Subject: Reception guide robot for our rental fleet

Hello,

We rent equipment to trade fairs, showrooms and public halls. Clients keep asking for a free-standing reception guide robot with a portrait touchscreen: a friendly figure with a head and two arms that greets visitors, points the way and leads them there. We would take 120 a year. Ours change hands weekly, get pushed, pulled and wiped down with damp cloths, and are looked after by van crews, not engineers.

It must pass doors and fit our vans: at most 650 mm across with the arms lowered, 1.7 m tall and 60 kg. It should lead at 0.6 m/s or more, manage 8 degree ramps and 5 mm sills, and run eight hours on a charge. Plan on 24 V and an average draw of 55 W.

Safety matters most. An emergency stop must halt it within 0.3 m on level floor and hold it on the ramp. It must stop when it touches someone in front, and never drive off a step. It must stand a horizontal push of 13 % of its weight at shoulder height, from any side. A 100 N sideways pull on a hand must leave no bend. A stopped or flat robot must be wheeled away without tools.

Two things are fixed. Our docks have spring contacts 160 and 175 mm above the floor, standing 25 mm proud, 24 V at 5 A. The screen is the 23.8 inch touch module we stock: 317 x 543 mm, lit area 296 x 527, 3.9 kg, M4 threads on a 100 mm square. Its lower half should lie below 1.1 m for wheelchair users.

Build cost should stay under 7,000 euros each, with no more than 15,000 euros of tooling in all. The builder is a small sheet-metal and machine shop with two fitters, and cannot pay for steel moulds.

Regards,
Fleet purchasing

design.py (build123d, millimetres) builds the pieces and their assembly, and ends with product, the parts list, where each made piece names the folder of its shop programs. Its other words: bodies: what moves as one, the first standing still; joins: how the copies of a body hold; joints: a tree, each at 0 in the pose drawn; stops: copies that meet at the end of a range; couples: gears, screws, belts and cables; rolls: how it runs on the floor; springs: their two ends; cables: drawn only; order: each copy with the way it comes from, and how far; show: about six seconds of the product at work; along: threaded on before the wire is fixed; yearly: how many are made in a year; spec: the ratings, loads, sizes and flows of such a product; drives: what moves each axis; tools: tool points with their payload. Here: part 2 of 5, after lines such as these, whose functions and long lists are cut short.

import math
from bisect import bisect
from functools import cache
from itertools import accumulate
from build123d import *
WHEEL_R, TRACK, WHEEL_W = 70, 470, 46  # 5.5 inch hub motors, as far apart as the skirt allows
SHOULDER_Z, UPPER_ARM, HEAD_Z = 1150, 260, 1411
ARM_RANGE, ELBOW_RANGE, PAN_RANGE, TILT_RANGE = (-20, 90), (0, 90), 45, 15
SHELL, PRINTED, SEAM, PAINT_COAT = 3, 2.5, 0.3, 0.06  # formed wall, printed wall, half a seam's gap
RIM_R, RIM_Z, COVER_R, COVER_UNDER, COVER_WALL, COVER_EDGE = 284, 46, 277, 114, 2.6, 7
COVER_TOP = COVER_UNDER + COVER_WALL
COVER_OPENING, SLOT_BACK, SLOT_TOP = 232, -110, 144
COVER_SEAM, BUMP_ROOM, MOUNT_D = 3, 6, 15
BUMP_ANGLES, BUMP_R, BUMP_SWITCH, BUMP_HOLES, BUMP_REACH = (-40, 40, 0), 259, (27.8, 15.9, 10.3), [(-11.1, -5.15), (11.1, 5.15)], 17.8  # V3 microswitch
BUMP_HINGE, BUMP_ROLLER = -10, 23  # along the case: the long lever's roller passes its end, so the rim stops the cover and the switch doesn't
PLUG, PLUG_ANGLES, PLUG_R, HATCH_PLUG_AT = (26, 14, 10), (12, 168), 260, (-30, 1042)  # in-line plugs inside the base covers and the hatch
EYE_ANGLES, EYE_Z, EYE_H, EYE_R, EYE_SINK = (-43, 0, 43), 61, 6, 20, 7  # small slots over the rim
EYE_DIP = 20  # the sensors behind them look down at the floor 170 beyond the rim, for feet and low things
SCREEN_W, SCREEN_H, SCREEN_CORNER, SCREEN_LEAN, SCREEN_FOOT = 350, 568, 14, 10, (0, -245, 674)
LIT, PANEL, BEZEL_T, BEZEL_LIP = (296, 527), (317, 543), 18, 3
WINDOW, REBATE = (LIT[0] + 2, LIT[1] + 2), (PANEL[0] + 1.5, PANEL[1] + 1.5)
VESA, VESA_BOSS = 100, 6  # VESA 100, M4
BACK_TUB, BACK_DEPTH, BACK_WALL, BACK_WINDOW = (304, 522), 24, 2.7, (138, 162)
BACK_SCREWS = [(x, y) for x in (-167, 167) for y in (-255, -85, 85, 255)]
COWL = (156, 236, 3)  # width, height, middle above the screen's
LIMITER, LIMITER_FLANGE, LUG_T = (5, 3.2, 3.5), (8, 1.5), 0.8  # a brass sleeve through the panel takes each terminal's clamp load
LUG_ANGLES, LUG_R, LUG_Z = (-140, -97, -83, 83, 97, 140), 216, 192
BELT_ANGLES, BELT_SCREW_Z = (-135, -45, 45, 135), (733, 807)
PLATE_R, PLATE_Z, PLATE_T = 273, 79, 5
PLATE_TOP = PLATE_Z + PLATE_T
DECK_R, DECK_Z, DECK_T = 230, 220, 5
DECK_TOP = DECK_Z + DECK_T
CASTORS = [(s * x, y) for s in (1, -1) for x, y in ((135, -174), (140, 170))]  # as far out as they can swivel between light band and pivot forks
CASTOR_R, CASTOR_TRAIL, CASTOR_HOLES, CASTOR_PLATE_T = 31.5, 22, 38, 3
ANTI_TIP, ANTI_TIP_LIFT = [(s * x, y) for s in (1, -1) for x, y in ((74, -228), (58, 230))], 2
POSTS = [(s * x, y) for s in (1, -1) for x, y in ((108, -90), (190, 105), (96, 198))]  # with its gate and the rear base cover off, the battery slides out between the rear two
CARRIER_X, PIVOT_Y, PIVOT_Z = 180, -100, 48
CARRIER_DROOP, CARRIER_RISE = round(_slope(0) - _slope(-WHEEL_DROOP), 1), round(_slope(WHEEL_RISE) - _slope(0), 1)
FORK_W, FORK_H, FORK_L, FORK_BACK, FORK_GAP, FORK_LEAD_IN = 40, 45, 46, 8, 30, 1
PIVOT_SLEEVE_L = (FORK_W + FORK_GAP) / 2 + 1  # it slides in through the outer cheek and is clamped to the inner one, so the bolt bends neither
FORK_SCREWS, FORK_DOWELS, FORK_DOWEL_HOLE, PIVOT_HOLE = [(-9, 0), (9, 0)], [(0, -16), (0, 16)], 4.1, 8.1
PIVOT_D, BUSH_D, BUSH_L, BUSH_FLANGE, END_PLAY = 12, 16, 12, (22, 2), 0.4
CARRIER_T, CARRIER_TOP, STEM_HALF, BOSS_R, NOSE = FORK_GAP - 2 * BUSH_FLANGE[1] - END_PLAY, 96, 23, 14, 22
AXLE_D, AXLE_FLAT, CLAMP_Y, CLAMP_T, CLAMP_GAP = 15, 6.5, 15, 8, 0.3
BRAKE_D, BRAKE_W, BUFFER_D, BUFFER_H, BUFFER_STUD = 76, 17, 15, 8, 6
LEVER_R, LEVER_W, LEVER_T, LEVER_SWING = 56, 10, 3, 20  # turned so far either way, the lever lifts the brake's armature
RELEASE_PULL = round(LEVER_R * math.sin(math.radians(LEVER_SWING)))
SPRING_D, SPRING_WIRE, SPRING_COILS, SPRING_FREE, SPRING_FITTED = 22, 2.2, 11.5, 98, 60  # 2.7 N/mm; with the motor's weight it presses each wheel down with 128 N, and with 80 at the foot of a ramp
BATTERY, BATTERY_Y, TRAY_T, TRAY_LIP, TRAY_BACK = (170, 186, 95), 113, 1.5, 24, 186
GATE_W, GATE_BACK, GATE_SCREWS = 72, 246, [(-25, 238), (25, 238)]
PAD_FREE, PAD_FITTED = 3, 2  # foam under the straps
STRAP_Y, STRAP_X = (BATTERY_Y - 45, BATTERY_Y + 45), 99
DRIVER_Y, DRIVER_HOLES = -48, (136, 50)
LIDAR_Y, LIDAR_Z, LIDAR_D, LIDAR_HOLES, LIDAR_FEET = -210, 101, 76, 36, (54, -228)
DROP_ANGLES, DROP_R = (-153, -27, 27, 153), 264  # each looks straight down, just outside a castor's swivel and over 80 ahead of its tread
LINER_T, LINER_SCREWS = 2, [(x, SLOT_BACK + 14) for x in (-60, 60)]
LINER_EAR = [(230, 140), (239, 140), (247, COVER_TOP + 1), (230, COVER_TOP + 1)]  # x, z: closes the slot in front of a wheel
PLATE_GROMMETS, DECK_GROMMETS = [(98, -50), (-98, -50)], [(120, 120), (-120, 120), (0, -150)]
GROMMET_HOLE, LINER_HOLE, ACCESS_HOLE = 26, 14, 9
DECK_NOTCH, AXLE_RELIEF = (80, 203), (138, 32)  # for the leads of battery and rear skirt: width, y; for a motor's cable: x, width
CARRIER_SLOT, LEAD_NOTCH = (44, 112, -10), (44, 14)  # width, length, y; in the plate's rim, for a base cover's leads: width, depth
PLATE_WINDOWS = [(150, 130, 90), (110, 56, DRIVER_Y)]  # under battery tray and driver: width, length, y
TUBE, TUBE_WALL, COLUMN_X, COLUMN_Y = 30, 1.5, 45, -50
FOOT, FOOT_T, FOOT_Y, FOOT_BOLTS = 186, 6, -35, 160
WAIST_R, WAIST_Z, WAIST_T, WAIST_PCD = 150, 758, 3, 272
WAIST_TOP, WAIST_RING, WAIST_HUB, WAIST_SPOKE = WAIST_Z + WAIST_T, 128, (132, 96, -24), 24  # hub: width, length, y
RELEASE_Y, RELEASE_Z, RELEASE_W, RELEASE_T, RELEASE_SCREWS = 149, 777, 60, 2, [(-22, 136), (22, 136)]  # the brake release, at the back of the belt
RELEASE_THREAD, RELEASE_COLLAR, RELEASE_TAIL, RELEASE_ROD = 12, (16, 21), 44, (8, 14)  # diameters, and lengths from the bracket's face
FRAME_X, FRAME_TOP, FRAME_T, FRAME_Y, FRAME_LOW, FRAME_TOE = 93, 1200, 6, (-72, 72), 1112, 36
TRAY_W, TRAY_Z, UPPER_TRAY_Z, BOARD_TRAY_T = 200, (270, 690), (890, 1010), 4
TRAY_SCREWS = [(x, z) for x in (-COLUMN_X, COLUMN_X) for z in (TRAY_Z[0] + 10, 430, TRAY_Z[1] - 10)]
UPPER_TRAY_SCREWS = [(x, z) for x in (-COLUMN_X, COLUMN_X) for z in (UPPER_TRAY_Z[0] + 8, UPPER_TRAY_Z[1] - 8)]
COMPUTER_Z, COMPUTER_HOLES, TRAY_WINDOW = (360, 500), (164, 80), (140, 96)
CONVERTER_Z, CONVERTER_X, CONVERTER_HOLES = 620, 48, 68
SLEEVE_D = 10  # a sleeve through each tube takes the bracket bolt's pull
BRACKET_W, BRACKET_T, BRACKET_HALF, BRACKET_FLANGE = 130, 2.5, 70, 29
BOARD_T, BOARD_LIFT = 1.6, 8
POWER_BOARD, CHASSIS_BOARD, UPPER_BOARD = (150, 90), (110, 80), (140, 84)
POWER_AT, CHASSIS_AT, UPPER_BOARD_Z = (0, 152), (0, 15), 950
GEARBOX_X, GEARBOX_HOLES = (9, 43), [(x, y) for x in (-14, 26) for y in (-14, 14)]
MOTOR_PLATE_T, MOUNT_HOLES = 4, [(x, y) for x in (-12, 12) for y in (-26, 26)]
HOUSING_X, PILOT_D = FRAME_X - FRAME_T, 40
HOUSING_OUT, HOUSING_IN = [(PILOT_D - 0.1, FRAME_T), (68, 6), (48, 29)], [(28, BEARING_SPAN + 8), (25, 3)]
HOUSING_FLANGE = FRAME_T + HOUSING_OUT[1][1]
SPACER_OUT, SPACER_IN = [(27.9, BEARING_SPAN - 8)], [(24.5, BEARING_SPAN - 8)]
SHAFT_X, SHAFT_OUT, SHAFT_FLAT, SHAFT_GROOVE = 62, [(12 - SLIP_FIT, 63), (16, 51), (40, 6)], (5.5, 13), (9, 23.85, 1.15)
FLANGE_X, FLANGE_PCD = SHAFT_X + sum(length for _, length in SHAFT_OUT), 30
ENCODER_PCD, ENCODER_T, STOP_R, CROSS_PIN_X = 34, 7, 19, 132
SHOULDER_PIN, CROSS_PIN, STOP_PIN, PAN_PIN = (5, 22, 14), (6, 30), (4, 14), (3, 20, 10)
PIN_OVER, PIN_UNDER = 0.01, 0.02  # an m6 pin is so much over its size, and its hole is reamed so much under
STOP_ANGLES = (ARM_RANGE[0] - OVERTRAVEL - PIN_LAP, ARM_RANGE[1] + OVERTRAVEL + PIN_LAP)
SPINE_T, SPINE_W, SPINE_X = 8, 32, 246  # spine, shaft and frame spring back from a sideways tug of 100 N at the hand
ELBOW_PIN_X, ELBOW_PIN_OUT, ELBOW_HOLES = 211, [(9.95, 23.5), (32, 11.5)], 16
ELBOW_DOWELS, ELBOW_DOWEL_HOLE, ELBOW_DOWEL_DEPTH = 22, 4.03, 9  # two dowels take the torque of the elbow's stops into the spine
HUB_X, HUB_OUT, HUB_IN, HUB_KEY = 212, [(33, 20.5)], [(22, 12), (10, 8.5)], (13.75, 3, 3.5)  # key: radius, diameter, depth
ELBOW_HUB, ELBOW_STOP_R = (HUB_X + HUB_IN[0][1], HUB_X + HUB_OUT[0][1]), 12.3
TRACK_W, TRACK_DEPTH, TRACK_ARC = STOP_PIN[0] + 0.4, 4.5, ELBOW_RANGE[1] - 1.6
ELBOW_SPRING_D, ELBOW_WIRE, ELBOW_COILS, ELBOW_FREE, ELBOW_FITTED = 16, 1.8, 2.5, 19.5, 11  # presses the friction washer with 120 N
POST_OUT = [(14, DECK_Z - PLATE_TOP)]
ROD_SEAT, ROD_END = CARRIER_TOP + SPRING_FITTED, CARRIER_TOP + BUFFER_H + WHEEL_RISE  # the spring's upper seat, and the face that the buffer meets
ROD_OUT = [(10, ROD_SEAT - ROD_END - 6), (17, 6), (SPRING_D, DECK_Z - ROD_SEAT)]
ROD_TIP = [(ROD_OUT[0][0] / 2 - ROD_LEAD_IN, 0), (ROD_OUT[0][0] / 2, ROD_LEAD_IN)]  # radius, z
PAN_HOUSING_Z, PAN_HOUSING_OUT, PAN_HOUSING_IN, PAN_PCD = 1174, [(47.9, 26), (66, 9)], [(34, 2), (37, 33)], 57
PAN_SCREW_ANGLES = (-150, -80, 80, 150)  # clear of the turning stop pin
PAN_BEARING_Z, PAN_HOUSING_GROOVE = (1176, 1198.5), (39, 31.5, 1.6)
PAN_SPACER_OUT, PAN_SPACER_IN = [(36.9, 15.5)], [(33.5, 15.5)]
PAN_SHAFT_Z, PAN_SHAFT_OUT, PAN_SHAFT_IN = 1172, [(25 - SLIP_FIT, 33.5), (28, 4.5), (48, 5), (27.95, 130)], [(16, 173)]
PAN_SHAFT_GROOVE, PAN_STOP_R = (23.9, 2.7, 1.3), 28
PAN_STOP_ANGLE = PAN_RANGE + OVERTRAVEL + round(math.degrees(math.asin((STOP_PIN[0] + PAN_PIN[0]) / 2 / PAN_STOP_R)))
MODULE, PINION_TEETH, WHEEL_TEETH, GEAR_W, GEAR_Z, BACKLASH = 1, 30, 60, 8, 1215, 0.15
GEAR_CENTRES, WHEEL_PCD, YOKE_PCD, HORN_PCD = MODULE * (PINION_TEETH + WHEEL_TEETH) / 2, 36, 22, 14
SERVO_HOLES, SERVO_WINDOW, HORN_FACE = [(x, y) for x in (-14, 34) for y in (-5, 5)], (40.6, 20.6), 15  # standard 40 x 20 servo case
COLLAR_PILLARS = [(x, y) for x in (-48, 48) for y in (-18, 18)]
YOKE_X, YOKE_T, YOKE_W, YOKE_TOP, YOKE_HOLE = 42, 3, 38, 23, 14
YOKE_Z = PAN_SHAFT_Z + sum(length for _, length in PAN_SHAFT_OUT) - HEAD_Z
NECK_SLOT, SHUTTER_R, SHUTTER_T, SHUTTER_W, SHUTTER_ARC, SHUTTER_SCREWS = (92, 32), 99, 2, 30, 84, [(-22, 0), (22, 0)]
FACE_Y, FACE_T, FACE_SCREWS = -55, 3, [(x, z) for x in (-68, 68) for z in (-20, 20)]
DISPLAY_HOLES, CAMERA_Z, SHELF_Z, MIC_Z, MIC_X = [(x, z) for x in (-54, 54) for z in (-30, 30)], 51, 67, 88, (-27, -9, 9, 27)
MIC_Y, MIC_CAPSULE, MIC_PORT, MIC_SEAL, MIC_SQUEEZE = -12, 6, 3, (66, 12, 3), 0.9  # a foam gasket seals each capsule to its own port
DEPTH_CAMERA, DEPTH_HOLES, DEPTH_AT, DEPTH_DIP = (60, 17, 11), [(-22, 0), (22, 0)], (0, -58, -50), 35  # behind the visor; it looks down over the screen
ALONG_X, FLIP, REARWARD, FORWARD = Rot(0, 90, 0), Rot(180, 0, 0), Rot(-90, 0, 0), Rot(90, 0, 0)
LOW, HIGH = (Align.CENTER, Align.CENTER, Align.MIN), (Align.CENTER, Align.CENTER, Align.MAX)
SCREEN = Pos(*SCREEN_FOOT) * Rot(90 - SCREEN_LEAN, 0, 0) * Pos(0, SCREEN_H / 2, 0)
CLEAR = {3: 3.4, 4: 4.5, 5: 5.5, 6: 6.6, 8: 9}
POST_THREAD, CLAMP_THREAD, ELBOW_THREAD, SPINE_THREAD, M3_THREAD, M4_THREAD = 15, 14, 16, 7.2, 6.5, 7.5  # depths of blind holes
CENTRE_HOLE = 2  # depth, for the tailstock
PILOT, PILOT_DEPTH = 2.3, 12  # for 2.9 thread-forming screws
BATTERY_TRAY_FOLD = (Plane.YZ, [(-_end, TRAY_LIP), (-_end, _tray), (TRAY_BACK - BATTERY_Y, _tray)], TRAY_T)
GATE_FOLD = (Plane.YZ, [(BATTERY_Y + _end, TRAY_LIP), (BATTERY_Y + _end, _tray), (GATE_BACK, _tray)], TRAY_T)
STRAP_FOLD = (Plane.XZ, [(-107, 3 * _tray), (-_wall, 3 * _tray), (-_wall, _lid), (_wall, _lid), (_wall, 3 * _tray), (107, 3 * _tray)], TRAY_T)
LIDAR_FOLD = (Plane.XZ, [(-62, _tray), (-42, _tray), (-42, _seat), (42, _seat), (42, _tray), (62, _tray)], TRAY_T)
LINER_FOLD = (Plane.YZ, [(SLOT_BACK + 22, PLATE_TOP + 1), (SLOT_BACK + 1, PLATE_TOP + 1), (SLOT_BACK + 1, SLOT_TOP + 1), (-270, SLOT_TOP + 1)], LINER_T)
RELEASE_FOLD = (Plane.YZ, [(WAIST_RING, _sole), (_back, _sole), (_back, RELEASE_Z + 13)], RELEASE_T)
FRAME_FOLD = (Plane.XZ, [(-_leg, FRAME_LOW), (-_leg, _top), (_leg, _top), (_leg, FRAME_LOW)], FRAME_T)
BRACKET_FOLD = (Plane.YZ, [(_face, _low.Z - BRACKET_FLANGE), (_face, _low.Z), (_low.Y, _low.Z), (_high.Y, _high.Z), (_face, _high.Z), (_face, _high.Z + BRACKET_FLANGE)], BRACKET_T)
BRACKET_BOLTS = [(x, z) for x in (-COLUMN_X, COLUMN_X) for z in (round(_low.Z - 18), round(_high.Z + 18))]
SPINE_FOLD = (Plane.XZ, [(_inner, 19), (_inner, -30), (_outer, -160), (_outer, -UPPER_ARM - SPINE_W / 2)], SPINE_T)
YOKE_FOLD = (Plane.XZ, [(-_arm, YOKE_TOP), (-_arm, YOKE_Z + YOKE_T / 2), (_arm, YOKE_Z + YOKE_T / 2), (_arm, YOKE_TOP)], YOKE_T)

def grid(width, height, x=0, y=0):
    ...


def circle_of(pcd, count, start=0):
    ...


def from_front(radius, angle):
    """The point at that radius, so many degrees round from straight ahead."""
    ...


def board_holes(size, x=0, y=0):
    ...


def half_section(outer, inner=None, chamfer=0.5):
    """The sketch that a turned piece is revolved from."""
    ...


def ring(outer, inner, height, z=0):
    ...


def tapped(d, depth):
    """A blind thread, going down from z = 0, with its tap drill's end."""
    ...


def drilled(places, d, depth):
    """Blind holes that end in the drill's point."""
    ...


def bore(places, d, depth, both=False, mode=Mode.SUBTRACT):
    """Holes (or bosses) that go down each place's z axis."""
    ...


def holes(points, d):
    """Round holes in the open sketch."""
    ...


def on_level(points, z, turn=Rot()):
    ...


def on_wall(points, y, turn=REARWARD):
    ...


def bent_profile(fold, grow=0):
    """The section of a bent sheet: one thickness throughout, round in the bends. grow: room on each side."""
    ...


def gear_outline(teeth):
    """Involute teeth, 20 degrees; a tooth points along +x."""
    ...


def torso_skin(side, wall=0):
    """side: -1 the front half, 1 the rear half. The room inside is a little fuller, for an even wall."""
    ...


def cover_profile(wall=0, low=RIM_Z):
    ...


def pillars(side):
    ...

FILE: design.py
@cache
def make_screen_bezel():
    with BuildPart() as part:
        with BuildSketch():
            RectangleRounded(SCREEN_W, SCREEN_H, SCREEN_CORNER)
        extrude(amount=-BEZEL_T)
        chamfer(part.edges().group_by(Axis.Z)[-1], 2)
        with BuildSketch():
            RectangleRounded(*WINDOW, 3.5)
        extrude(amount=-BEZEL_T, mode=Mode.SUBTRACT)
        with BuildSketch(Plane.XY.offset(-BEZEL_LIP)):
            RectangleRounded(*REBATE, 5.5)
        extrude(amount=-BEZEL_T, mode=Mode.SUBTRACT)
        bore(on_level(BACK_SCREWS, -BEZEL_T, FLIP), PILOT, PILOT_DEPTH)
    return part.part


def screen_back_form(wall, margin=0):
    """The screen's back, as the room under a wall of that thickness: a tub with 20 degree sides on a flange."""
    with BuildPart() as part:
        lift = BACK_WALL - wall
        with BuildSketch():
            RectangleRounded(BACK_TUB[0] - 2.1 * wall, BACK_TUB[1] - 2.1 * wall, 30 - 1.05 * wall)
        extrude(amount=BACK_DEPTH - 0.9 * wall, taper=20)  # the sheet thins a little on top
        fillet(part.edges().group_by(Axis.Z)[-1], 8 - wall)
        with BuildSketch(Plane.XY.offset(lift)):
            RectangleRounded(SCREEN_W + 2 * margin, SCREEN_H + 2 * margin, SCREEN_CORNER)
        extrude(amount=-(lift or 10))
    return part.part


@cache
def make_screen_back():
    with BuildPart() as part:
        add(screen_back_form(0))
        add(screen_back_form(BACK_WALL, 5), mode=Mode.SUBTRACT)
        with BuildSketch():
            RectangleRounded(*BACK_WINDOW, 6)
        extrude(amount=BACK_DEPTH, mode=Mode.SUBTRACT)
        bore(on_level(BACK_SCREWS, BACK_WALL), 3.5, BACK_WALL)
    return part.part


@cache
def make_screen_cowl():
    """Closes the gap between the screen's back and the chest."""
    with BuildPart() as part:
        with BuildSketch(Plane.XY.offset(-BEZEL_T - BACK_DEPTH - 0.5)):
            with Locations((0, COWL[2])):
                RectangleRounded(*COWL[:2], 12)
                RectangleRounded(COWL[0] - 2 * PRINTED, COWL[1] - 2 * PRINTED, 12 - PRINTED, mode=Mode.SUBTRACT)
        extrude(amount=-70)
        add(torso_skin(-1).moved(SCREEN.inverse() * Pos(0, -0.1, 0)), mode=Mode.SUBTRACT)
    return part.part


# ================================================================ chassis
CASTOR_SCREWS = [p for x, y in CASTORS + ANTI_TIP for p in grid(CASTOR_HOLES, CASTOR_HOLES, x, y)]
DROP_SENSORS = [from_front(DROP_R, a) for a in DROP_ANGLES]
BUMP_SWITCHES = [Rot(0, 0, a) * Pos(-BUMP_ROLLER, -BUMP_R, PLATE_TOP) for a in BUMP_ANGLES]
BUMP_SCREWS = [tuple((place * Pos(x, y)).position)[:2] for place in BUMP_SWITCHES for x, y in BUMP_HOLES]
LIDAR_SCREWS, RODS = [(s * LIDAR_FEET[0], LIDAR_FEET[1]) for s in (-1, 1)], [(s * CARRIER_X, 0) for s in (1, -1)]


def at_fork(side, points):
    return [(side * CARRIER_X + x, PIVOT_Y + y) for x, y in points]


@cache
def make_base_plate():
    with BuildPart() as part:
        with BuildSketch() as plan:
            Circle(PLATE_R)
            for s in (1, -1):
                with Locations((s * (TRACK + WHEEL_W) / 2, 0)):
                    Rectangle(2 * WHEEL_W + 14, 2 * WHEEL_R + 14, mode=Mode.SUBTRACT)
                with Locations((s * (CARRIER_X + 5), CARRIER_SLOT[2])):
                    Rectangle(*CARRIER_SLOT[:2], mode=Mode.SUBTRACT)
                with Locations((s * (AXLE_RELIEF[0] + CARRIER_X) / 2, 0)):
                    Rectangle(CARRIER_X - AXLE_RELIEF[0], AXLE_RELIEF[1], mode=Mode.SUBTRACT)
                with Locations((0, s * PLATE_R)):
                    Rectangle(LEAD_NOTCH[0], 2 * LEAD_NOTCH[1], mode=Mode.SUBTRACT)
            for width, length, y in PLATE_WINDOWS:
                with Locations((0, y)):
                    Rectangle(width, length, mode=Mode.SUBTRACT)
            fillet(plan.vertices(), 5)
            holes(POSTS + at_fork(1, FORK_SCREWS) + at_fork(-1, FORK_SCREWS), CLEAR[6])
            holes(at_fork(1, FORK_DOWELS) + at_fork(-1, FORK_DOWELS), FORK_DOWEL_HOLE)
            holes(CASTOR_SCREWS, 5)
            holes(pillars(-1) + pillars(1) + [(s * STRAP_X, y) for s in (-1, 1) for y in STRAP_Y], 4)
            holes(grid(*DRIVER_HOLES, 0, DRIVER_Y) + LINER_SCREWS + LIDAR_SCREWS + GATE_SCREWS, 4)
            holes(DROP_SENSORS + BUMP_SCREWS, 3)
            holes(PLATE_GROMMETS, GROMMET_HOLE)
        extrude(amount=PLATE_T)
    return part.part


@cache
def make_deck():
    with BuildPart() as part:
        with BuildSketch():
            Circle(DECK_R)
            with Locations((0, DECK_NOTCH[1])):
                RectangleRounded(DECK_NOTCH[0], 60, 10, align=(Align.CENTER, Align.MIN), mode=Mode.SUBTRACT)
            holes(POSTS + RODS, CLEAR[6])
            holes(grid(FOOT_BOLTS, FOOT_BOLTS, 0, FOOT_Y), CLEAR[8])
            holes([from_front(LUG_R, a) for a in LUG_ANGLES], CLEAR[4])
            holes(board_holes(POWER_BOARD, *POWER_AT), 3)
            holes(DECK_GROMMETS, GROMMET_HOLE)
            holes([(s * 100, -165) for s in (-1, 1)], 44)  # air from the floor to the computers
        extrude(amount=DECK_T)
    return part.part


@cache
def make_deck_post():
    with BuildPart() as part:
        revolve(half_section(POST_OUT), Axis.Z)
        with Locations(Pos(0, 0, DECK_Z - PLATE_TOP), FLIP):
            add(tapped(6, POST_THREAD), mode=Mode.SUBTRACT)
    return part.part


@cache
def make_guide_rod():
    """Hangs under the deck: it seats and guides a wheel's spring, and the buffer meets its end."""
    with BuildPart() as part:
        revolve(half_section(ROD_OUT), Axis.Z)
        with BuildSketch(Plane.XZ):
            Polygon(ROD_TIP[0], (ROD_OUT[0][0] / 2, 0), ROD_TIP[1], align=None)
        revolve(axis=Axis.Z, mode=Mode.SUBTRACT)
        with Locations(Pos(0, 0, DECK_Z - ROD_END)):
            add(tapped(6, POST_THREAD), mode=Mode.SUBTRACT)
    return part.part


FORK_PIVOT = Pos(0, FORK_W / 2, PLATE_Z - PIVOT_Z) * REARWARD


@cache
def make_pivot_fork():
    """Its back lies on z = 0, and the pivot along y; the outer cheek is at +y."""
    with BuildPart() as part:
        Box(FORK_L, FORK_W, FORK_H, align=LOW)
        with Locations((0, 0, FORK_BACK)):
            Box(FORK_L, FORK_GAP, FORK_H, align=LOW, mode=Mode.SUBTRACT)
        chamfer(part.edges().filter_by(Axis.X).group_by(Axis.Z)[-1].sort_by(Axis.Y)[1:3], FORK_LEAD_IN)
        bore([FORK_PIVOT], PIVOT_HOLE, FORK_W)
        bore([FORK_PIVOT], PIVOT_D, FORK_W / 2)
        bore(on_level([p[::-1] for p in FORK_SCREWS], FORK_BACK), 6, FORK_BACK)
        bore(on_level([p[::-1] for p in FORK_DOWELS], FORK_BACK), STOP_PIN[0] - PIN_UNDER, FORK_BACK)
    return part.part


CARRIER_FOOT = WHEEL_R - AXLE_FLAT + CLAMP_GAP
NOSE_Z = PIVOT_Z + round((PLATE_Z - FORK_BACK - PIVOT_Z - NOSE * math.sin(math.radians(CARRIER_DROOP))) / math.cos(math.radians(CARRIER_DROOP)), 2)  # meets the fork at full droop


def carrier_outline():
    under, throat, heel = PIVOT_Z - BOSS_R, (PIVOT_Y + 30, PIVOT_Z + 16), (-STEM_HALF - 12, CARRIER_FOOT)
    with BuildSketch() as sketch:
        Polygon((PIVOT_Y - NOSE, NOSE_Z), (PIVOT_Y - NOSE, PIVOT_Z), (PIVOT_Y - 8, under), (throat[0], under), heel, (STEM_HALF, CARRIER_FOOT),
                (STEM_HALF, CARRIER_TOP), (heel[0], CARRIER_TOP), throat, align=None)
        fillet([sketch.vertices().sort_by_distance((*p, 0))[0] for p in (throat, heel)], 10)
        with Locations((0, WHEEL_R - 10)):
            SlotCenterToCenter(20, AXLE_D + 0.04, rotation=90, mode=Mode.SUBTRACT)
    return sketch.sketch


@cache
def make_wheel_carrier():
    with BuildPart() as part:
        with BuildSketch(Plane.YZ):
            add(carrier_outline())
            holes([(PIVOT_Y, PIVOT_Z)], BUSH_D)
        extrude(amount=CARRIER_T / 2, both=True)
        chamfer([edge for edge in part.edges().filter_by(GeomType.CIRCLE) if abs(edge.radius - BUSH_D / 2) < 0.01], 0.5)
        with Locations(*on_level([(0, -CLAMP_Y), (0, CLAMP_Y)], CARRIER_FOOT, FLIP)):
            add(tapped(6, CLAMP_THREAD), mode=Mode.SUBTRACT)
        with Locations((0, 0, CARRIER_TOP)):
            add(tapped(4, M4_THREAD), mode=Mode.SUBTRACT)
    return part.part


@cache
def make_axle_clamp():
    with BuildPart() as part:
        with BuildSketch():
            RectangleRounded(CARRIER_T, 2 * STEM_HALF + 2, 3)
            holes([(0, -CLAMP_Y), (0, CLAMP_Y)], CLEAR[6])
        extrude(amount=CLAMP_T)
    return part.part


@cache
def make_wheel_spring():
    return ring(SPRING_D, SPRING_D - 2 * SPRING_WIRE, SPRING_FITTED)


@cache
def make_battery_tray():
    with BuildPart() as part:
        extrude(bent_profile(BATTERY_TRAY_FOLD), 107, both=True)
        bore(on_level([(s * STRAP_X, y - BATTERY_Y) for s in (-1, 1) for y in STRAP_Y], TRAY_T), CLEAR[4], TRAY_T)
    return part.part


@cache
def make_battery_gate():
    with BuildPart() as part:
        extrude(bent_profile(GATE_FOLD), GATE_W / 2, both=True)
        bore(on_level(GATE_SCREWS, TRAY_T), CLEAR[4], TRAY_T)
    return part.part


@cache
def make_battery_strap():
    with BuildPart() as part:
        extrude(bent_profile(STRAP_FOLD), 12, both=True)
        bore(on_level([(-STRAP_X, 0), (STRAP_X, 0)], 2 * TRAY_T), CLEAR[4], TRAY_T)
    return part.part


@cache
def make_lidar_bracket():
    with BuildPart() as part:
        extrude(bent_profile(LIDAR_FOLD), 25, both=True)
        bore(on_level([(x, y - LIDAR_Y) for x, y in LIDAR_SCREWS], TRAY_T), CLEAR[4], TRAY_T)
        bore(on_level([(x, y - LIDAR_Y) for x, y in CASTOR_SCREWS if math.hypot(x, y - LIDAR_Y) < 60], TRAY_T), 7, TRAY_T)  # over the tips of two anti-tip wheel screws
        bore(on_level(grid(LIDAR_HOLES, LIDAR_HOLES), LIDAR_Z - PLATE_TOP), CLEAR[3], TRAY_T)
    return part.part


@cache
def make_slot_liner():
    with BuildPart() as part:
        extrude(bent_profile(LINER_FOLD), 234, both=True)
        with BuildSketch():
            Circle(262)
            with Locations((0, SLOT_BACK - 4)):
                Rectangle(500, 100, align=(Align.CENTER, Align.MIN))
            with Locations((0, SLOT_BACK)):
                Rectangle(500, 20)
        extrude(amount=200, mode=Mode.INTERSECT)
        with Locations((-180, 0, COVER_TOP + 1), (180, 0, COVER_TOP + 1)):
            Box(200, 300, 50, align=HIGH, mode=Mode.SUBTRACT)
        with BuildSketch(Plane.XZ.offset(-SLOT_BACK)):
            Polygon(*LINER_EAR[::-1], align=None)
            mirror(about=Plane.YZ)
        extrude(amount=LINER_T, dir=(0, 1, 0))
        bore(on_level(LINER_SCREWS, PLATE_TOP + LINER_T), CLEAR[4], LINER_T)
        bore(on_level(LIDAR_SCREWS + pillars(-1)[1:3], SLOT_TOP + LINER_T), ACCESS_HOLE, LINER_T)
        bore([Pos(0, SLOT_BACK, LIDAR_Z) * REARWARD], LINER_HOLE, 5, both=True)
    return part.part


# ================================================================ column
@cache
def make_column_foot():
    with BuildPart() as part:
        with BuildSketch():
            RectangleRounded(FOOT, FOOT, 12)
            holes(grid(FOOT_BOLTS, FOOT_BOLTS), CLEAR[8])
            holes([(s * COLUMN_X, COLUMN_Y - FOOT_Y) for s in (-1, 1)], 10)  # vents for the tubes
            holes(board_holes(CHASSIS_BOARD, CHASSIS_AT[0], CHASSIS_AT[1] - FOOT_Y), 3)
        extrude(amount=FOOT_T)
    return part.part


TUBE_Z = (DECK_TOP + FOOT_T, FRAME_TOP - FRAME_T)

TUBE_PILOTS = sorted({z for _, z in TRAY_SCREWS + UPPER_TRAY_SCREWS})
TUBE_BOLTS = sorted({z for _, z in BRACKET_BOLTS})


@cache
def make_column_tube():
    with BuildPart() as part:
        with BuildSketch(Plane.XY.offset(TUBE_Z[0])):
            RectangleRounded(TUBE, TUBE, 3)
            RectangleRounded(TUBE - 2 * TUBE_WALL, TUBE - 2 * TUBE_WALL, 3 - TUBE_WALL, mode=Mode.SUBTRACT)
        extrude(amount=TUBE_Z[1] - TUBE_Z[0])
        bore(on_wall([(0, z) for z in TUBE_PILOTS], TUBE / 2), 3.3, 5)
        bore(on_wall([(0, z) for z in TUBE_BOLTS], TUBE / 2), CLEAR[6], TUBE)
        bore(on_wall([(0, z) for z in TUBE_BOLTS], TUBE / 2), SLEEVE_D + 0.2, 5)
    return part.part


@cache
def make_waist_plate():
    """A ring on four spokes, to keep weight low; air and cables pass between them."""
    with BuildSketch() as windows:
        Circle(WAIST_RING)
        with Locations((0, WAIST_HUB[2])):
            Rectangle(*WAIST_HUB[:2], mode=Mode.SUBTRACT)
            Rectangle(2 * WAIST_R, WAIST_SPOKE, mode=Mode.SUBTRACT)
        Rectangle(WAIST_SPOKE, 2 * WAIST_R, mode=Mode.SUBTRACT)
        fillet([v for v in windows.vertices() if abs(v.Y) > 1], 8)
    with BuildPart() as part:
        with BuildSketch():
            Circle(WAIST_R)
            add(windows.sketch, mode=Mode.SUBTRACT)
            with Locations((-COLUMN_X, COLUMN_Y), (COLUMN_X, COLUMN_Y)):
                RectangleRounded(TUBE + 0.3, TUBE + 0.3, 3, mode=Mode.SUBTRACT)
            holes([(-18, 5), (18, 5)], GROMMET_HOLE)
            holes([from_front(WAIST_PCD / 2, a) for a in BELT_ANGLES] + RELEASE_SCREWS, 4)
        extrude(amount=WAIST_T)
    return part.part


RELEASE = Pos(0, RELEASE_Y, RELEASE_Z) * REARWARD


@cache
def make_release_bracket():
    with BuildPart() as part:
        extrude(bent_profile(RELEASE_FOLD), RELEASE_W / 2, both=True)
        bore(on_level(RELEASE_SCREWS, WAIST_TOP + RELEASE_T), CLEAR[4], RELEASE_T)
        bore([RELEASE], RELEASE_THREAD + 0.3, RELEASE_T)
    return part.part


PAN_SERVO, PAN_SCREWS = Pos(0, GEAR_CENTRES, FRAME_TOP), [from_front(PAN_PCD / 2, a) for a in PAN_SCREW_ANGLES]


@cache
def make_shoulder_frame():
    with BuildPart() as part:
        extrude(bent_profile(FRAME_FOLD), FRAME_Y[1], both=True)
        with BuildSketch(Plane.YZ):
            Polygon((FRAME_TOE, FRAME_LOW), (FRAME_Y[1], FRAME_LOW), (FRAME_Y[1], FRAME_TOP - 5 * FRAME_T), align=None)
            mirror(about=Plane.YZ)
        extrude(amount=FRAME_X, both=True, mode=Mode.SUBTRACT)
        axis = Pos(0, 0, SHOULDER_Z) * ALONG_X
        bore([axis], PILOT_D + 0.1, FRAME_X, both=True)
        bore([axis * Pos(x, y) for x, y in MOUNT_HOLES], CLEAR[4], FRAME_X, both=True)
        bore([Pos(0, 0, FRAME_TOP)], 48.1, FRAME_T)
        bore(on_level(PAN_SCREWS + COLLAR_PILLARS, FRAME_TOP) + [PAN_SERVO * Pos(x, y) for x, y in SERVO_HOLES], 3, FRAME_T)
        with Locations(PAN_SERVO * Pos(10, 0)):
            Box(*SERVO_WINDOW, FRAME_T, align=HIGH, mode=Mode.SUBTRACT)
    return part.part


@cache
def make_computer_tray():
    with BuildPart() as part:
        with BuildSketch():
            with Locations((0, sum(TRAY_Z) / 2)):
                RectangleRounded(TRAY_W, TRAY_Z[1] - TRAY_Z[0], 10)
            with Locations(*[(0, z) for z in COMPUTER_Z]):
                RectangleRounded(*TRAY_WINDOW, 10, mode=Mode.SUBTRACT)
            holes(TRAY_SCREWS, 4.8)
            holes([p for z in COMPUTER_Z for p in grid(*COMPUTER_HOLES, 0, z)], 3)
            holes([(s * CONVERTER_X + t * CONVERTER_HOLES / 2, CONVERTER_Z) for s in (-1, 1) for t in (-1, 1)], 3)
        extrude(amount=BOARD_TRAY_T)
    return part.part


@cache
def make_controller_tray():
    with BuildPart() as part:
        with BuildSketch():
            with Locations((0, sum(UPPER_TRAY_Z) / 2)):
                RectangleRounded(150, UPPER_TRAY_Z[1] - UPPER_TRAY_Z[0], 10)
            holes(UPPER_TRAY_SCREWS, 4.8)
            holes(board_holes(UPPER_BOARD, 0, UPPER_BOARD_Z), 3)
        extrude(amount=BOARD_TRAY_T)
    return part.part


VESA_SEAT = SCREEN * Pos(0, 0, -BEZEL_T - VESA_BOSS - BRACKET_T) * FLIP


@cache
def make_screen_bracket():
    with BuildPart() as part:
        extrude(bent_profile(BRACKET_FOLD), BRACKET_W / 2, both=True)
        bore([VESA_SEAT * Pos(x, y) for x, y in grid(VESA, VESA)], CLEAR[4], BRACKET_T)
        bore([VESA_SEAT], 50, BRACKET_T)
        bore(on_wall(BRACKET_BOLTS, COLUMN_Y - TUBE / 2), 8.7, BRACKET_T)
    return part.part


def bare_board(size):
    with BuildPart() as part:
        with BuildSketch():
            RectangleRounded(*size, 3)
            holes(board_holes(size), 3.2)
        extrude(amount=BOARD_T)
    return part.part


@cache
def make_power_board():
    return bare_board(POWER_BOARD)


@cache
def make_chassis_controller():
    return bare_board(CHASSIS_BOARD)


@cache
def make_upper_controller():
    return bare_board(UPPER_BOARD)


# ================================================================ shoulder, elbow and neck
def stop_pins(side):
    """Places of the two stop pins in a shoulder housing; -x is up."""
    return [(-STOP_R * math.cos(math.radians(a)), side * STOP_R * math.sin(math.radians(a))) for a in STOP_ANGLES]


HOUSING_L = sum(length for _, length in HOUSING_OUT)


@cache
def make_shoulder_housing():
    with BuildPart() as part:
        revolve(half_section(HOUSING_OUT, HOUSING_IN), Axis.Z)
        bore(on_level(MOUNT_HOLES, HOUSING_FLANGE), CLEAR[4], 6)
        drilled(on_level(stop_pins(1) + stop_pins(-1), HOUSING_L), SHOULDER_PIN[0] - PIN_UNDER, SHOULDER_PIN[2] + 0.5)
        with Locations(*on_level(circle_of(ENCODER_PCD, 2), 0, FLIP)):
            add(tapped(3, M3_THREAD), mode=Mode.SUBTRACT)
    return part.part


@cache
def make_shoulder_spacer():
    with BuildPart() as part:
        revolve(half_section(SPACER_OUT, SPACER_IN, 0.3), Axis.Z)
    return part.part


@cache
def make_shoulder_shaft():
    d, z, width = SHAFT_GROOVE
    with BuildPart() as part:
        revolve(half_section(SHAFT_OUT), Axis.Z)
        add(ring(14, d, width, z), mode=Mode.SUBTRACT)
        Cone(CENTRE_HOLE, 0, CENTRE_HOLE, align=LOW, mode=Mode.SUBTRACT)
        with Locations((SHAFT_FLAT[0] + 2, 0, 0)):
            Box(4, 12, SHAFT_FLAT[1], align=LOW, mode=Mode.SUBTRACT)
        bore([Pos(0, 0, CROSS_PIN_X - SHAFT_X) * ALONG_X], CROSS_PIN[0] - PIN_UNDER, 10, both=True)
        bore(on_level(circle_of(FLANGE_PCD, 4, 45), FLANGE_X - SHAFT_X), 4, 6)
    return part.part


@cache
def make_motor_plate():
    with BuildPart() as part:
        with BuildSketch():
            with Locations((6, 0)):
                RectangleRounded(54, 64, 6)
            holes([(0, 0)], 14)
            holes(GEARBOX_HOLES, CLEAR[4])
            holes(MOUNT_HOLES, 4)
        extrude(amount=MOTOR_PLATE_T)
    return part.part


@cache
def make_arm_spine():
    with BuildPart() as part:
        extrude(bent_profile(SPINE_FOLD), SPINE_W / 2, both=True)
        fillet(part.edges().filter_by(Axis.X).group_by(Axis.Z)[0], SPINE_W / 2 - 2)
        fillet(part.edges().filter_by(Axis.X).group_by(Axis.Z)[-1], 4)
        bore([Pos(FLANGE_X + SPINE_T, y, z) * ALONG_X for y, z in circle_of(FLANGE_PCD, 4, 45)], CLEAR[4], SPINE_T)
        bore([Pos(SPINE_X + SPINE_T, y, z - UPPER_ARM) * ALONG_X for y, z in circle_of(ELBOW_HOLES, 2)], CLEAR[4], SPINE_T)
        bore([Pos(SPINE_X + SPINE_T, y, z - UPPER_ARM) * ALONG_X for y, z in circle_of(ELBOW_DOWELS, 2, 90)], ELBOW_DOWEL_HOLE, SPINE_T)
    return part.part


def elbow_stop(side):
    """Place of the stop pin in an elbow pin's flange, in the middle of the forearm's swing; +x is down."""
    return ELBOW_STOP_R * math.cos(math.radians(ELBOW_RANGE[1] / 2)), -side * ELBOW_STOP_R * math.sin(math.radians(ELBOW_RANGE[1] / 2))


@cache
def make_elbow_pin():
    with BuildPart() as part:
        revolve(half_section(ELBOW_PIN_OUT), Axis.Z)
        with Locations(FLIP):
            add(tapped(5, ELBOW_THREAD), mode=Mode.SUBTRACT)
        bore(on_level([elbow_stop(1), elbow_stop(-1), *circle_of(ELBOW_DOWELS, 2)], SPINE_X - ELBOW_PIN_X), STOP_PIN[0] - PIN_UNDER, ELBOW_PIN_OUT[1][1])
        with Locations(*on_level(circle_of(ELBOW_HOLES, 2, 90), SPINE_X - ELBOW_PIN_X)):
            add(tapped(4, SPINE_THREAD), mode=Mode.SUBTRACT)
    return part.part


def elbow_track():
    """The stop pin runs in it; +x is down the forearm."""
    with BuildSketch() as sketch:
        with BuildLine(mode=Mode.PRIVATE) as middle:
            CenterArc((0, 0), ELBOW_STOP_R, -TRACK_ARC / 2, TRACK_ARC)
        SlotArc(middle.wire(), TRACK_W)
    return sketch.sketch


@cache
def make_elbow_hub():
    key_r, key_d, key_depth = HUB_KEY
    with BuildPart() as part:
        revolve(half_section(HUB_OUT, HUB_IN, 0.3), Axis.Z)
        with BuildSketch(Plane.XY.offset(HUB_OUT[0][1])):
            add(elbow_track())
        extrude(amount=-TRACK_DEPTH, mode=Mode.SUBTRACT)
        drilled([Pos(-key_r, 0, 0) * FLIP], key_d, key_depth)
    return part.part


@cache
def make_elbow_spring():
    return ring(ELBOW_SPRING_D, ELBOW_SPRING_D - 2 * ELBOW_WIRE, ELBOW_FITTED)


PAN_FLANGE_TOP = PAN_HOUSING_OUT[0][1] + PAN_HOUSING_OUT[1][1]
PAN_STOPS = [from_front(PAN_STOP_R, s * PAN_STOP_ANGLE) for s in (-1, 1)]


@cache
def make_pan_housing():
    d, z, width = PAN_HOUSING_GROOVE
    with BuildPart() as part:
        revolve(half_section(PAN_HOUSING_OUT, PAN_HOUSING_IN), Axis.Z)
        bore([Pos(0, 0, z + width)], d, width)
        bore(on_level(PAN_SCREWS, PAN_FLANGE_TOP), CLEAR[3], PAN_HOUSING_OUT[1][1])
        bore(on_level(PAN_STOPS, PAN_FLANGE_TOP), STOP_PIN[0] - PIN_UNDER, PAN_HOUSING_OUT[1][1])
    return part.part


@cache
def make_pan_spacer():
    with BuildPart() as part:
        revolve(half_section(PAN_SPACER_OUT, PAN_SPACER_IN, 0.3), Axis.Z)
    return part.part


PAN_PIN_SEAT = Pos(0, -PAN_SHAFT_OUT[2][0] / 2, GEAR_Z - PAN_SHAFT_OUT[2][1] / 2 - PAN_SHAFT_Z) * FORWARD


@cache
def make_pan_shaft():
    d, z, width = PAN_SHAFT_GROOVE
    with BuildPart() as part:
        revolve(half_section(PAN_SHAFT_OUT, PAN_SHAFT_IN), Axis.Z)
        add(ring(27, d, width, z), mode=Mode.SUBTRACT)
        bore(on_level(circle_of(WHEEL_PCD, 3, 90), GEAR_Z - PAN_SHAFT_Z), 3, 5)
        drilled([PAN_PIN_SEAT], PAN_PIN[0] - PIN_UNDER, PAN_PIN[2] + 0.5)
        with Locations(*on_level(circle_of(YOKE_PCD, 4, 45), PAN_SHAFT_IN[0][1])):
            add(tapped(3, M3_THREAD), mode=Mode.SUBTRACT)
    return part.part


WHEEL_BORE, PINION_BORE, PINION_REGISTER = 28, 6, (20.03, 2)  # the register centres the pinion on the horn's rim


@cache
def make_pan_wheel():
    with BuildPart() as part:
        extrude(gear_outline(WHEEL_TEETH), GEAR_W)
        bore([Pos(0, 0, GEAR_W)], WHEEL_BORE, GEAR_W)
        bore(on_level(circle_of(WHEEL_PCD, 3, 90), GEAR_W), CLEAR[3], GEAR_W)
    return part.part


@cache
def make_pan_pinion():
    with BuildPart() as part:
        extrude(gear_outline(PINION_TEETH), GEAR_W + PINION_REGISTER[1])
        bore([FLIP], *PINION_REGISTER)
        bore([FLIP], PINION_BORE, 2 * GEAR_W)
        bore(on_level(circle_of(HORN_PCD, 4), 0, FLIP), CLEAR[3], 2 * GEAR_W)
    return part.part


TILT_SERVO = Pos(YOKE_X, 0, 0) * ALONG_X


@cache
def make_tilt_yoke():
    with BuildPart() as part:
        extrude(bent_profile(YOKE_FOLD), YOKE_W / 2, both=True)
        fillet(part.edges().filter_by(Axis.X).group_by(Axis.Z)[-1], 6)
        bore([Pos(0, 0, YOKE_Z + YOKE_T)], YOKE_HOLE, YOKE_T)
        bore(on_level(circle_of(YOKE_PCD, 4, 45) + SHUTTER_SCREWS, YOKE_Z + YOKE_T), CLEAR[3], YOKE_T)
        bore([TILT_SERVO * Pos(x, y) for x, y in SERVO_HOLES], 3, YOKE_T)
        with Locations(TILT_SERVO * Pos(10, 0)):
            Box(*SERVO_WINDOW, YOKE_T, align=HIGH, mode=Mode.SUBTRACT)
        bore([Pos(YOKE_T - YOKE_X, 0, 0) * ALONG_X], 5.2, YOKE_T)
    return part.part


@cache
def make_neck_shutter():
    """Hangs under the yoke, and keeps fingers out of the head's slot as the head nods."""
    shaft, seat = PAN_SHAFT_OUT[3][0], Pos(0, 0, YOKE_Z)
    with BuildPart() as part:
        with BuildSketch(Plane.YZ):
            with BuildLine(mode=Mode.PRIVATE) as middle:
                CenterArc((0, 0), SHUTTER_R - SHUTTER_T / 2, -90 - SHUTTER_ARC / 2, SHUTTER_ARC)
            SlotArc(middle.wire(), SHUTTER_T)
        extrude(amount=SHUTTER_W / 2, both=True)
        bore([seat], shaft + 3.6, YOKE_Z + SHUTTER_R - 1.5, mode=Mode.ADD)
        with BuildSketch(Plane(seat)):
            SlotCenterToCenter(2 * SHUTTER_SCREWS[1][0], 9)
        extrude(amount=-PILOT_DEPTH)
        bore([seat], shaft + 0.45, 40)
        bore(on_level(SHUTTER_SCREWS, YOKE_Z), PILOT, PILOT_DEPTH)
    return part.part


HORN_X, IDLER_X, CHEEK_T, TILT_SEAT = YOKE_X + HORN_FACE, -YOKE_X - 3, 4, 16.05
MIC_HOLES, CAMERA_HOLES = [(-18, MIC_Y), (18, MIC_Y)], [(-13, CAMERA_Z), (13, CAMERA_Z)]
DEPTH_SEAT = Pos(*DEPTH_AT) * Rot(90 + DEPTH_DIP, 0, 0)


@cache
def make_head_frame():
    back = FACE_Y + FACE_T
    with BuildPart() as part:
        with BuildSketch(Plane.XZ.offset(-back)):
            RectangleRounded(122, 74, 6)
            RectangleRounded(145, 50, 5)
            with Locations((0, SHELF_Z / 2)):
                Rectangle(44, SHELF_Z)
            RectangleRounded(40, 30, 5, mode=Mode.SUBTRACT)
            holes(FACE_SCREWS, CLEAR[3])
            holes(DISPLAY_HOLES + CAMERA_HOLES, CLEAR[3])
            holes([(0, CAMERA_Z)], 10)
        extrude(amount=FACE_T)
        for x, thick in ((HORN_X, CHEEK_T), (IDLER_X - 5, 7)):
            with BuildSketch(Plane.YZ.offset(x)):
                Circle(14)
                Polygon((0, 14), (back, 24), (back, -24), (0, -14), align=None)
            extrude(amount=thick)
        with Locations((0, (back + 2) / 2, SHELF_Z)):
            Box(44, 2 - back, 5, align=HIGH)
        with Locations(DEPTH_SEAT):
            Box(DEPTH_CAMERA[0] - 4, DEPTH_CAMERA[1], FACE_T, align=HIGH)
        with BuildSketch(Plane.YZ):
            Polygon((back, -30), (FACE_Y, -30), (FACE_Y, -40), *[tuple((DEPTH_SEAT * Pos(0, v, -1)).position)[1:] for v in (7, -7)], align=None)
        extrude(amount=15, both=True)
        bore([DEPTH_SEAT * Pos(x, y) for x, y in DEPTH_HOLES], CLEAR[3], FACE_T)
        bore(on_level(MIC_HOLES, MIC_Z), 7, MIC_Z - SHELF_Z, mode=Mode.ADD)
        bore(on_level(MIC_HOLES, MIC_Z), PILOT, PILOT_DEPTH + 1)
        bore([Pos(HORN_X + CHEEK_T, 0, 0) * ALONG_X * Pos(x, y) for x, y in circle_of(HORN_PCD, 4)], CLEAR[3], CHEEK_T)
        bore([Pos(IDLER_X, 0, 0) * ALONG_X], TILT_SEAT, 6)
        bore([Pos(IDLER_X + 3, 0, 0) * ALONG_X], 13.5, 6)
    return part.part


# ================================================================ bought parts, to their catalogue sizes
HEADS = {"ISO4762": {3: (5.5, 3, 2.5), 4: (7, 4, 3), 5: (8.5, 5, 4), 6: (10, 6, 5), 8: (13, 8, 6)},  # across, high, key
         "ISO7380": {3: (5.7, 1.65, 2), 4: (7.6, 2.2, 2.5), 5: (9.5, 2.75, 3), 6: (10.5, 3.3, 4)},
         "TAPPING": {2.9: (5.5, 2.4, 1.8), 4.2: (8, 3.1, 2.5)}}


@cache
def make_screw(kind, d, length):
    across, high, key = HEADS[kind][d]
    point = (0.4 * d, 0.8 * d) if kind == "TAPPING" else (0.12 * d, 0.12 * d)
    crown = [(across / 2, 0.9 * high), (0.45 * across, high)] if kind == "ISO4762" else [(across / 2, 0.2 * high), (0.42 * across, 0.6 * high), (0.26 * across, high)]
    with BuildPart() as part:
        with BuildSketch(Plane.XZ):
            Polygon((0, -length), (d / 2 - point[0], -length), (d / 2, point[1] - length), (d / 2, 0), (across / 2, 0), *crown, (0, high), align=None)
        revolve(axis=Axis.Z)
        with BuildSketch(Plane.XY.offset(high)):
            RegularPolygon(key / 2, 6, major_radius=False)
        extrude(amount=-0.55 * high, mode=Mode.SUBTRACT)
    return part.part


@cache
def make_ring(outer, inner, height, z=0):
    return ring(outer, inner, height, z)


@cache
def make_pin(d, length, z=0):
    with BuildPart() as part:
        with Locations((0, 0, z)):
            Cylinder(d / 2, length, align=LOW)
        chamfer(part.edges().filter_by(GeomType.CIRCLE), min(0.1 * d, 0.5))
    return part.part


def make_dowel(d, length):
    return make_pin(d + PIN_OVER, length)


@cache
def make_nut(d, flats, height):
    with BuildPart() as part:
        with BuildSketch():
            RegularPolygon(flats / 2, 6, major_radius=False)
            Circle(d / 2, mode=Mode.SUBTRACT)
        extrude(amount=height)
    return part.part


@cache
def make_lock_nut(d, flats, height, overall):
    with BuildPart() as part:
        add(make_nut(d, flats, height))
        add(ring(0.92 * flats, d, overall))
    return part.part


@cache
def make_clinch_nut():
    with BuildPart() as part:
        add(ring(11, 6, 4))
        add(ring(8.7, 6, 0.9, -0.9))
    return part.part


@cache
def make_standoff(d, flats, length, stud):
    with BuildPart() as part:
        with BuildSketch():
            RegularPolygon(flats / 2, 6, major_radius=False)
        extrude(amount=length)
        Cylinder(d / 2, stud, align=HIGH)
        bore([Pos(0, 0, length)], d, min(length - 2, 10))
    return part.part


@cache
def make_inner_ring(d, land, width):
    return ring(land, d, width)


@cache
def make_outer_ring(land, outside, width):
    """With its balls and shields, which lie 0.3 under the faces."""
    with BuildPart() as part:
        add(ring(outside, land + 0.1, width - 0.6, 0.3))
        add(ring(outside, outside - 0.3 * (outside - land), width))
    return part.part


@cache
def make_clip(outer, inner, thickness, gap):
    with BuildPart() as part:
        add(ring(outer, inner, thickness))
        Box(outer, gap, 3 * thickness, align=(Align.MIN, Align.CENTER, Align.CENTER), mode=Mode.SUBTRACT)
    return part.part


@cache
def make_grommet(panel, hole=GROMMET_HOLE, lip=2):
    with BuildPart() as part:
        add(ring(hole, hole - 2 * lip, panel))
        add(ring(hole + 2 * lip, hole - 2 * lip, 1.5, panel))
        add(ring(hole + lip, hole - 2 * lip, 1.5, -1.5))
    return part.part


AXLE_END, HUB_FACE = CARRIER_X - 16, (TRACK - WHEEL_W) / 2


@cache
def make_hub_stator():
    with BuildPart() as part:
        bore([Pos(0, 0, HUB_FACE + 10)], AXLE_D, HUB_FACE + 10 - AXLE_END, mode=Mode.ADD)
        bore([Pos(0, 0, HUB_FACE + WHEEL_W - 6)], 100, WHEEL_W - 12, mode=Mode.ADD)
        bore([Pos(0, 0, HUB_FACE - 1)], 20, HUB_FACE - 1 - CARRIER_X - CARRIER_T / 2, mode=Mode.ADD)
        with Locations((AXLE_FLAT + 2, 0, CARRIER_X + CARRIER_T / 2)):
            Box(4, AXLE_D, 30, align=HIGH, mode=Mode.SUBTRACT)
    return part.part


@cache
def make_hub_rotor():
    with BuildPart() as part:
        bore([Pos(0, 0, HUB_FACE + WHEEL_W)], 118, WHEEL_W, mode=Mode.ADD)
        chamfer(part.edges().filter_by(GeomType.CIRCLE), 2)
        bore([Pos(0, 0, HUB_FACE + WHEEL_W - 5.9)], 101, WHEEL_W - 11.8)
        bore([Pos(0, 0, HUB_FACE + 10)], AXLE_D + 0.05, 10)
    return part.part


BRAKE_X = HUB_FACE - 1 - BRAKE_W / 2
LEVER_STOP = round(LEVER_R * math.sin(math.radians(LEVER_SWING)) + LEVER_W / 2, 2)


@cache
def make_wheel_brake():
    """The magnet's case, on the axle; its disc lies in the hub. -x is up, where a lug on each side stops the lever and takes the cable's sheath."""
    with BuildPart() as part:
        add(ring(BRAKE_D, 20, BRAKE_W, BRAKE_X - BRAKE_W / 2))
        with Locations(*[(-14, s * (LEVER_STOP + 3), BRAKE_X) for s in (-1, 1)]):
            Box(LEVER_R - 8, 6, 10, align=(Align.MAX, Align.CENTER, Align.CENTER))
        add(ring(BRAKE_D, 30, LEVER_T + 0.1, BRAKE_X - LEVER_T / 2 - 0.05), mode=Mode.SUBTRACT)
        bore([Pos(-LEVER_R, 0, BRAKE_X) * REARWARD], 4.2, BRAKE_D / 2, both=True)
    return part.part


@cache
def make_brake_lever():
    with BuildPart() as part:
        with BuildSketch(Plane.XY.offset(BRAKE_X)):
            Circle(21)
            with Locations((-LEVER_R / 2, 0)):
                SlotCenterToCenter(LEVER_R, LEVER_W)
            Circle(15.03, mode=Mode.SUBTRACT)
        extrude(amount=LEVER_T / 2, both=True)
    return part.part


@cache
def make_release_barrel():
    """Its collar stands on z = 0; the switch lies in its tail."""
    with BuildPart() as part:
        Cylinder(RELEASE_COLLAR[0] / 2, RELEASE_COLLAR[1], align=LOW)
        Cylinder(RELEASE_THREAD / 2, 10, align=HIGH)
        Cylinder(5.3, RELEASE_TAIL, align=HIGH)
        bore([Pos()], RELEASE_ROD[0] + 0.06, RELEASE_TAIL, both=True)
        bore([Pos(0, 0, RELEASE_PULL - 5)], 9.6, RELEASE_PULL + 3)
    return part.part


@cache
def make_release_knob():
    seat = RELEASE_COLLAR[1]
    with BuildPart() as part:
        bore([Pos(0, 0, seat + 20)], 28, 8, mode=Mode.ADD)
        fillet(part.edges().filter_by(GeomType.CIRCLE), 3)
        bore([Pos(0, 0, seat + 12)], 13, 12, mode=Mode.ADD)
        bore([Pos(0, 0, seat)], RELEASE_ROD[0], seat + RELEASE_ROD[1], mode=Mode.ADD)
        bore([Pos(0, 0, -5)], 9.5, 3, mode=Mode.ADD)
    return part.part


@cache
def make_carrier_bush():
    """The flange's underside lies on z = 0."""
    with BuildPart() as part:
        add(ring(BUSH_D, PIVOT_D, BUSH_L, BUSH_FLANGE[1] - BUSH_L))
        add(ring(BUSH_FLANGE[0], PIVOT_D, BUSH_FLANGE[1]))
    return part.part


@cache
def make_pivot_sleeve():
    with BuildPart() as part:
        revolve(half_section([(PIVOT_D - 0.04, PIVOT_SLEEVE_L)], chamfer=0.3), Axis.Z)
        bore([FLIP], PIVOT_HOLE, PIVOT_SLEEVE_L)
    return part.part


@cache
def make_buffer():
    with BuildPart() as part:
        Cylinder(BUFFER_D / 2, BUFFER_H, align=LOW)
        Cylinder(2, BUFFER_STUD, align=HIGH)
    return part.part


@cache
def make_bumper_mount():
    height = COVER_UNDER - PLATE_TOP
    with BuildPart() as part:
        Cylinder(MOUNT_D / 2, height, align=LOW)
        Cylinder(2, BUFFER_STUD, align=HIGH)
        bore([Pos(0, 0, height)], 4, 9)
    return part.part


@cache
def make_bump_switch():
    """Its roller lever points to -y; switch and lever are drawn as one piece."""
    roller = (BUMP_ROLLER, 2.4 - BUMP_REACH)
    with BuildPart() as part:
        with BuildSketch():
            RectangleRounded(*BUMP_SWITCH[:2], 2.5)
            holes(BUMP_HOLES, 3.1)
        extrude(amount=BUMP_SWITCH[2])
        with BuildSketch(Plane.XY.offset(BUMP_SWITCH[2] / 2)):
            SlotCenterPoint(((BUMP_HINGE + BUMP_ROLLER) / 2, (roller[1] - BUMP_SWITCH[1] / 2) / 2), roller, 0.6)
            with Locations(roller):
                Circle(2.4)
        extrude(amount=2.2, both=True)
    return part.part


@cache
def make_cover_plug():
    """Both halves, latched; the socket's foot lies on z = 0."""
    with BuildPart() as part:
        Box(*PLUG, align=LOW)
        with Locations((-4, 0, PLUG[2])):
            Box(12, 4, 2, align=LOW)
    return part.part


@cache
def make_terminal_sleeve():
    """Its flange lies under z = 0."""
    with BuildPart() as part:
        add(ring(*LIMITER))
        add(ring(LIMITER_FLANGE[0], LIMITER[1], LIMITER_FLANGE[1], -LIMITER_FLANGE[1]))
    return part.part


@cache
def make_ring_lug():
    with BuildPart() as part:
        with BuildSketch():
            Circle(3.5)
            Rectangle(8, 3, align=(Align.MAX, Align.CENTER))
            Circle(1.6, mode=Mode.SUBTRACT)
        extrude(amount=LUG_T)
        bore([Pos(-7, 0, 1.9) * ALONG_X], 3.6, 6, mode=Mode.ADD)
    return part.part


@cache
def make_tyre():
    with BuildPart() as part:
        add(ring(2 * WHEEL_R, 118, WHEEL_W - 4, HUB_FACE + 2))
        fillet([e for e in part.edges().filter_by(GeomType.CIRCLE) if e.radius > WHEEL_R - 1], 8)
    return part.part


@cache
def make_castor_plate():
    with BuildPart() as part:
        with BuildSketch(Plane.XY.offset(PLATE_Z)):
            RectangleRounded(50, 50, 5)
            holes(grid(CASTOR_HOLES, CASTOR_HOLES), 5.5)
        extrude(amount=-CASTOR_PLATE_T)
        bore([Pos(0, 0, PLATE_Z)], 12, 7, mode=Mode.ADD)
        bore([Pos(0, 0, PLATE_Z - 7)], 20, 2, mode=Mode.ADD)
    return part.part


@cache
def make_castor_fork():
    crown = PLATE_Z - CASTOR_PLATE_T - 0.05
    with BuildPart() as part:
        with BuildSketch(Plane.YZ):
            Polygon((-10, 69), (CASTOR_TRAIL - 8, CASTOR_R - 4), (CASTOR_TRAIL, CASTOR_R - 8), (CASTOR_TRAIL + 8, CASTOR_R - 2), (20, 69), align=None)
        extrude(amount=14, both=True)
        Box(24, 100, 132, mode=Mode.SUBTRACT)
        bore([Pos(0, 0, crown)], 36, 10, mode=Mode.ADD)
        bore([Pos(0, 0, crown)], 12.05, 6)
        bore([Pos(0, 0, PLATE_Z - 6.95)], 20.1, 2.1)
        bore([Pos(0, CASTOR_TRAIL, CASTOR_R) * ALONG_X], 8, 14, both=True, mode=Mode.ADD)
    return part.part


@cache
def make_anti_tip_fork():
    hub = CASTOR_R + ANTI_TIP_LIFT
    with BuildPart() as part:
        with BuildSketch(Plane.YZ):
            Polygon((-20, PLATE_Z), (-8, hub - 8), (8, hub - 8), (20, PLATE_Z), align=None)
        extrude(amount=14, both=True)
        Box(24, 50, PLATE_Z, align=LOW, mode=Mode.SUBTRACT)
        with BuildSketch(Plane.XY.offset(PLATE_Z)):
            RectangleRounded(50, 50, 5)
            holes(grid(CASTOR_HOLES, CASTOR_HOLES), 5.5)
        extrude(amount=-CASTOR_PLATE_T)
        bore([Pos(0, 0, hub) * ALONG_X], 8, 14, both=True, mode=Mode.ADD)
    return part.part


@cache
def make_castor_wheel():
    with BuildPart() as part:
        Cylinder(CASTOR_R, 22)
        fillet(part.edges().filter_by(GeomType.CIRCLE), 5)
        Cylinder(8, 23.8)
        Cylinder(4.03, 30, mode=Mode.SUBTRACT)
    return part.part


@cache
def make_battery():
    with BuildPart() as part:
        Box(*BATTERY, align=LOW)
        chamfer(part.edges(), 3)
    return part.part


@cache
def make_battery_pad():
    with BuildPart() as part:
        Box(BATTERY[0] - 20, 20, PAD_FREE, align=HIGH)
    return part.part


def flanged_box(size, flange, places, d=CLEAR[3], fins=0):
    """A cased unit on a 2 mm mounting flange, with cooling fins if it has any."""
    with BuildPart() as part:
        with BuildSketch():
            RectangleRounded(*flange, 4)
            holes(places, d)
        extrude(amount=2)
        with BuildSketch():
            RectangleRounded(*size[:2], 3)
        extrude(amount=size[2])
        if fins:
            with Locations((0, 0, size[2])):
                with GridLocations(size[0] / (fins + 1), 1, fins, 1):
                    Box(size[0] / (fins + 1) / 2, size[1], 5, align=HIGH, mode=Mode.SUBTRACT)
    return part.part


@cache
def make_wheel_driver():
    return flanged_box((122, 66, 32), (148, 66), grid(*DRIVER_HOLES), CLEAR[4], fins=9)


@cache
def make_navigation_computer():
    return flanged_box((150, 104, 42), (178, 104), grid(*COMPUTER_HOLES), fins=11)


@cache
def make_interface_computer():
    return flanged_box((150, 100, 26), (178, 100), grid(*COMPUTER_HOLES))


@cache
def make_converter():
    return flanged_box((56, 60, 28), (80, 60), [(s * CONVERTER_HOLES / 2, 0) for s in (-1, 1)], fins=5)


@cache
def make_lidar():
    with BuildPart() as part:
        Cylinder(LIDAR_D / 2, 41, align=LOW)
        fillet(part.edges().group_by(Axis.Z)[-1], 3)
        add(ring(LIDAR_D + 2, LIDAR_D - 2, 1, 21), mode=Mode.SUBTRACT)
        bore(on_level(grid(LIDAR_HOLES, LIDAR_HOLES), 0, FLIP), 3, 6)
    return part.part


@cache
def make_drop_sensor():
    with BuildPart() as part:
        Box(28, 12, 10, align=LOW)
        bore(on_level([(-9, 0), (9, 0)], 10), 5, 1)
        bore([Pos(0, 0, 10)], CLEAR[3], 10)
    return part.part


@cache
def make_infrared_sensor():
    """Its lens lies in a slot of the base cover, and looks down; a pad round the lens is bonded to the cover's wall."""
    aim = Pos(0, 5 - RIM_R, EYE_Z) * Rot(EYE_DIP, 0, 0)
    with BuildPart() as pad:
        revolve(cover_profile(COVER_WALL + 0.03), Axis.Z)
        with Locations((0, 5 - RIM_R, EYE_Z + 1)):
            Box(30, 10, 14, mode=Mode.INTERSECT)
    with BuildPart() as part:
        with Locations((0, 6.5 - RIM_R, EYE_Z)):
            Box(14, 8, EYE_H - 0.1)
        with Locations(aim * Pos(0, -6.5, 0)):
            Box(30, 10, 10, mode=Mode.SUBTRACT)
        with Locations(aim * Pos(0, 8, 0)):
            Box(30, 10, 10)
        add(pad.part)
    return part.part
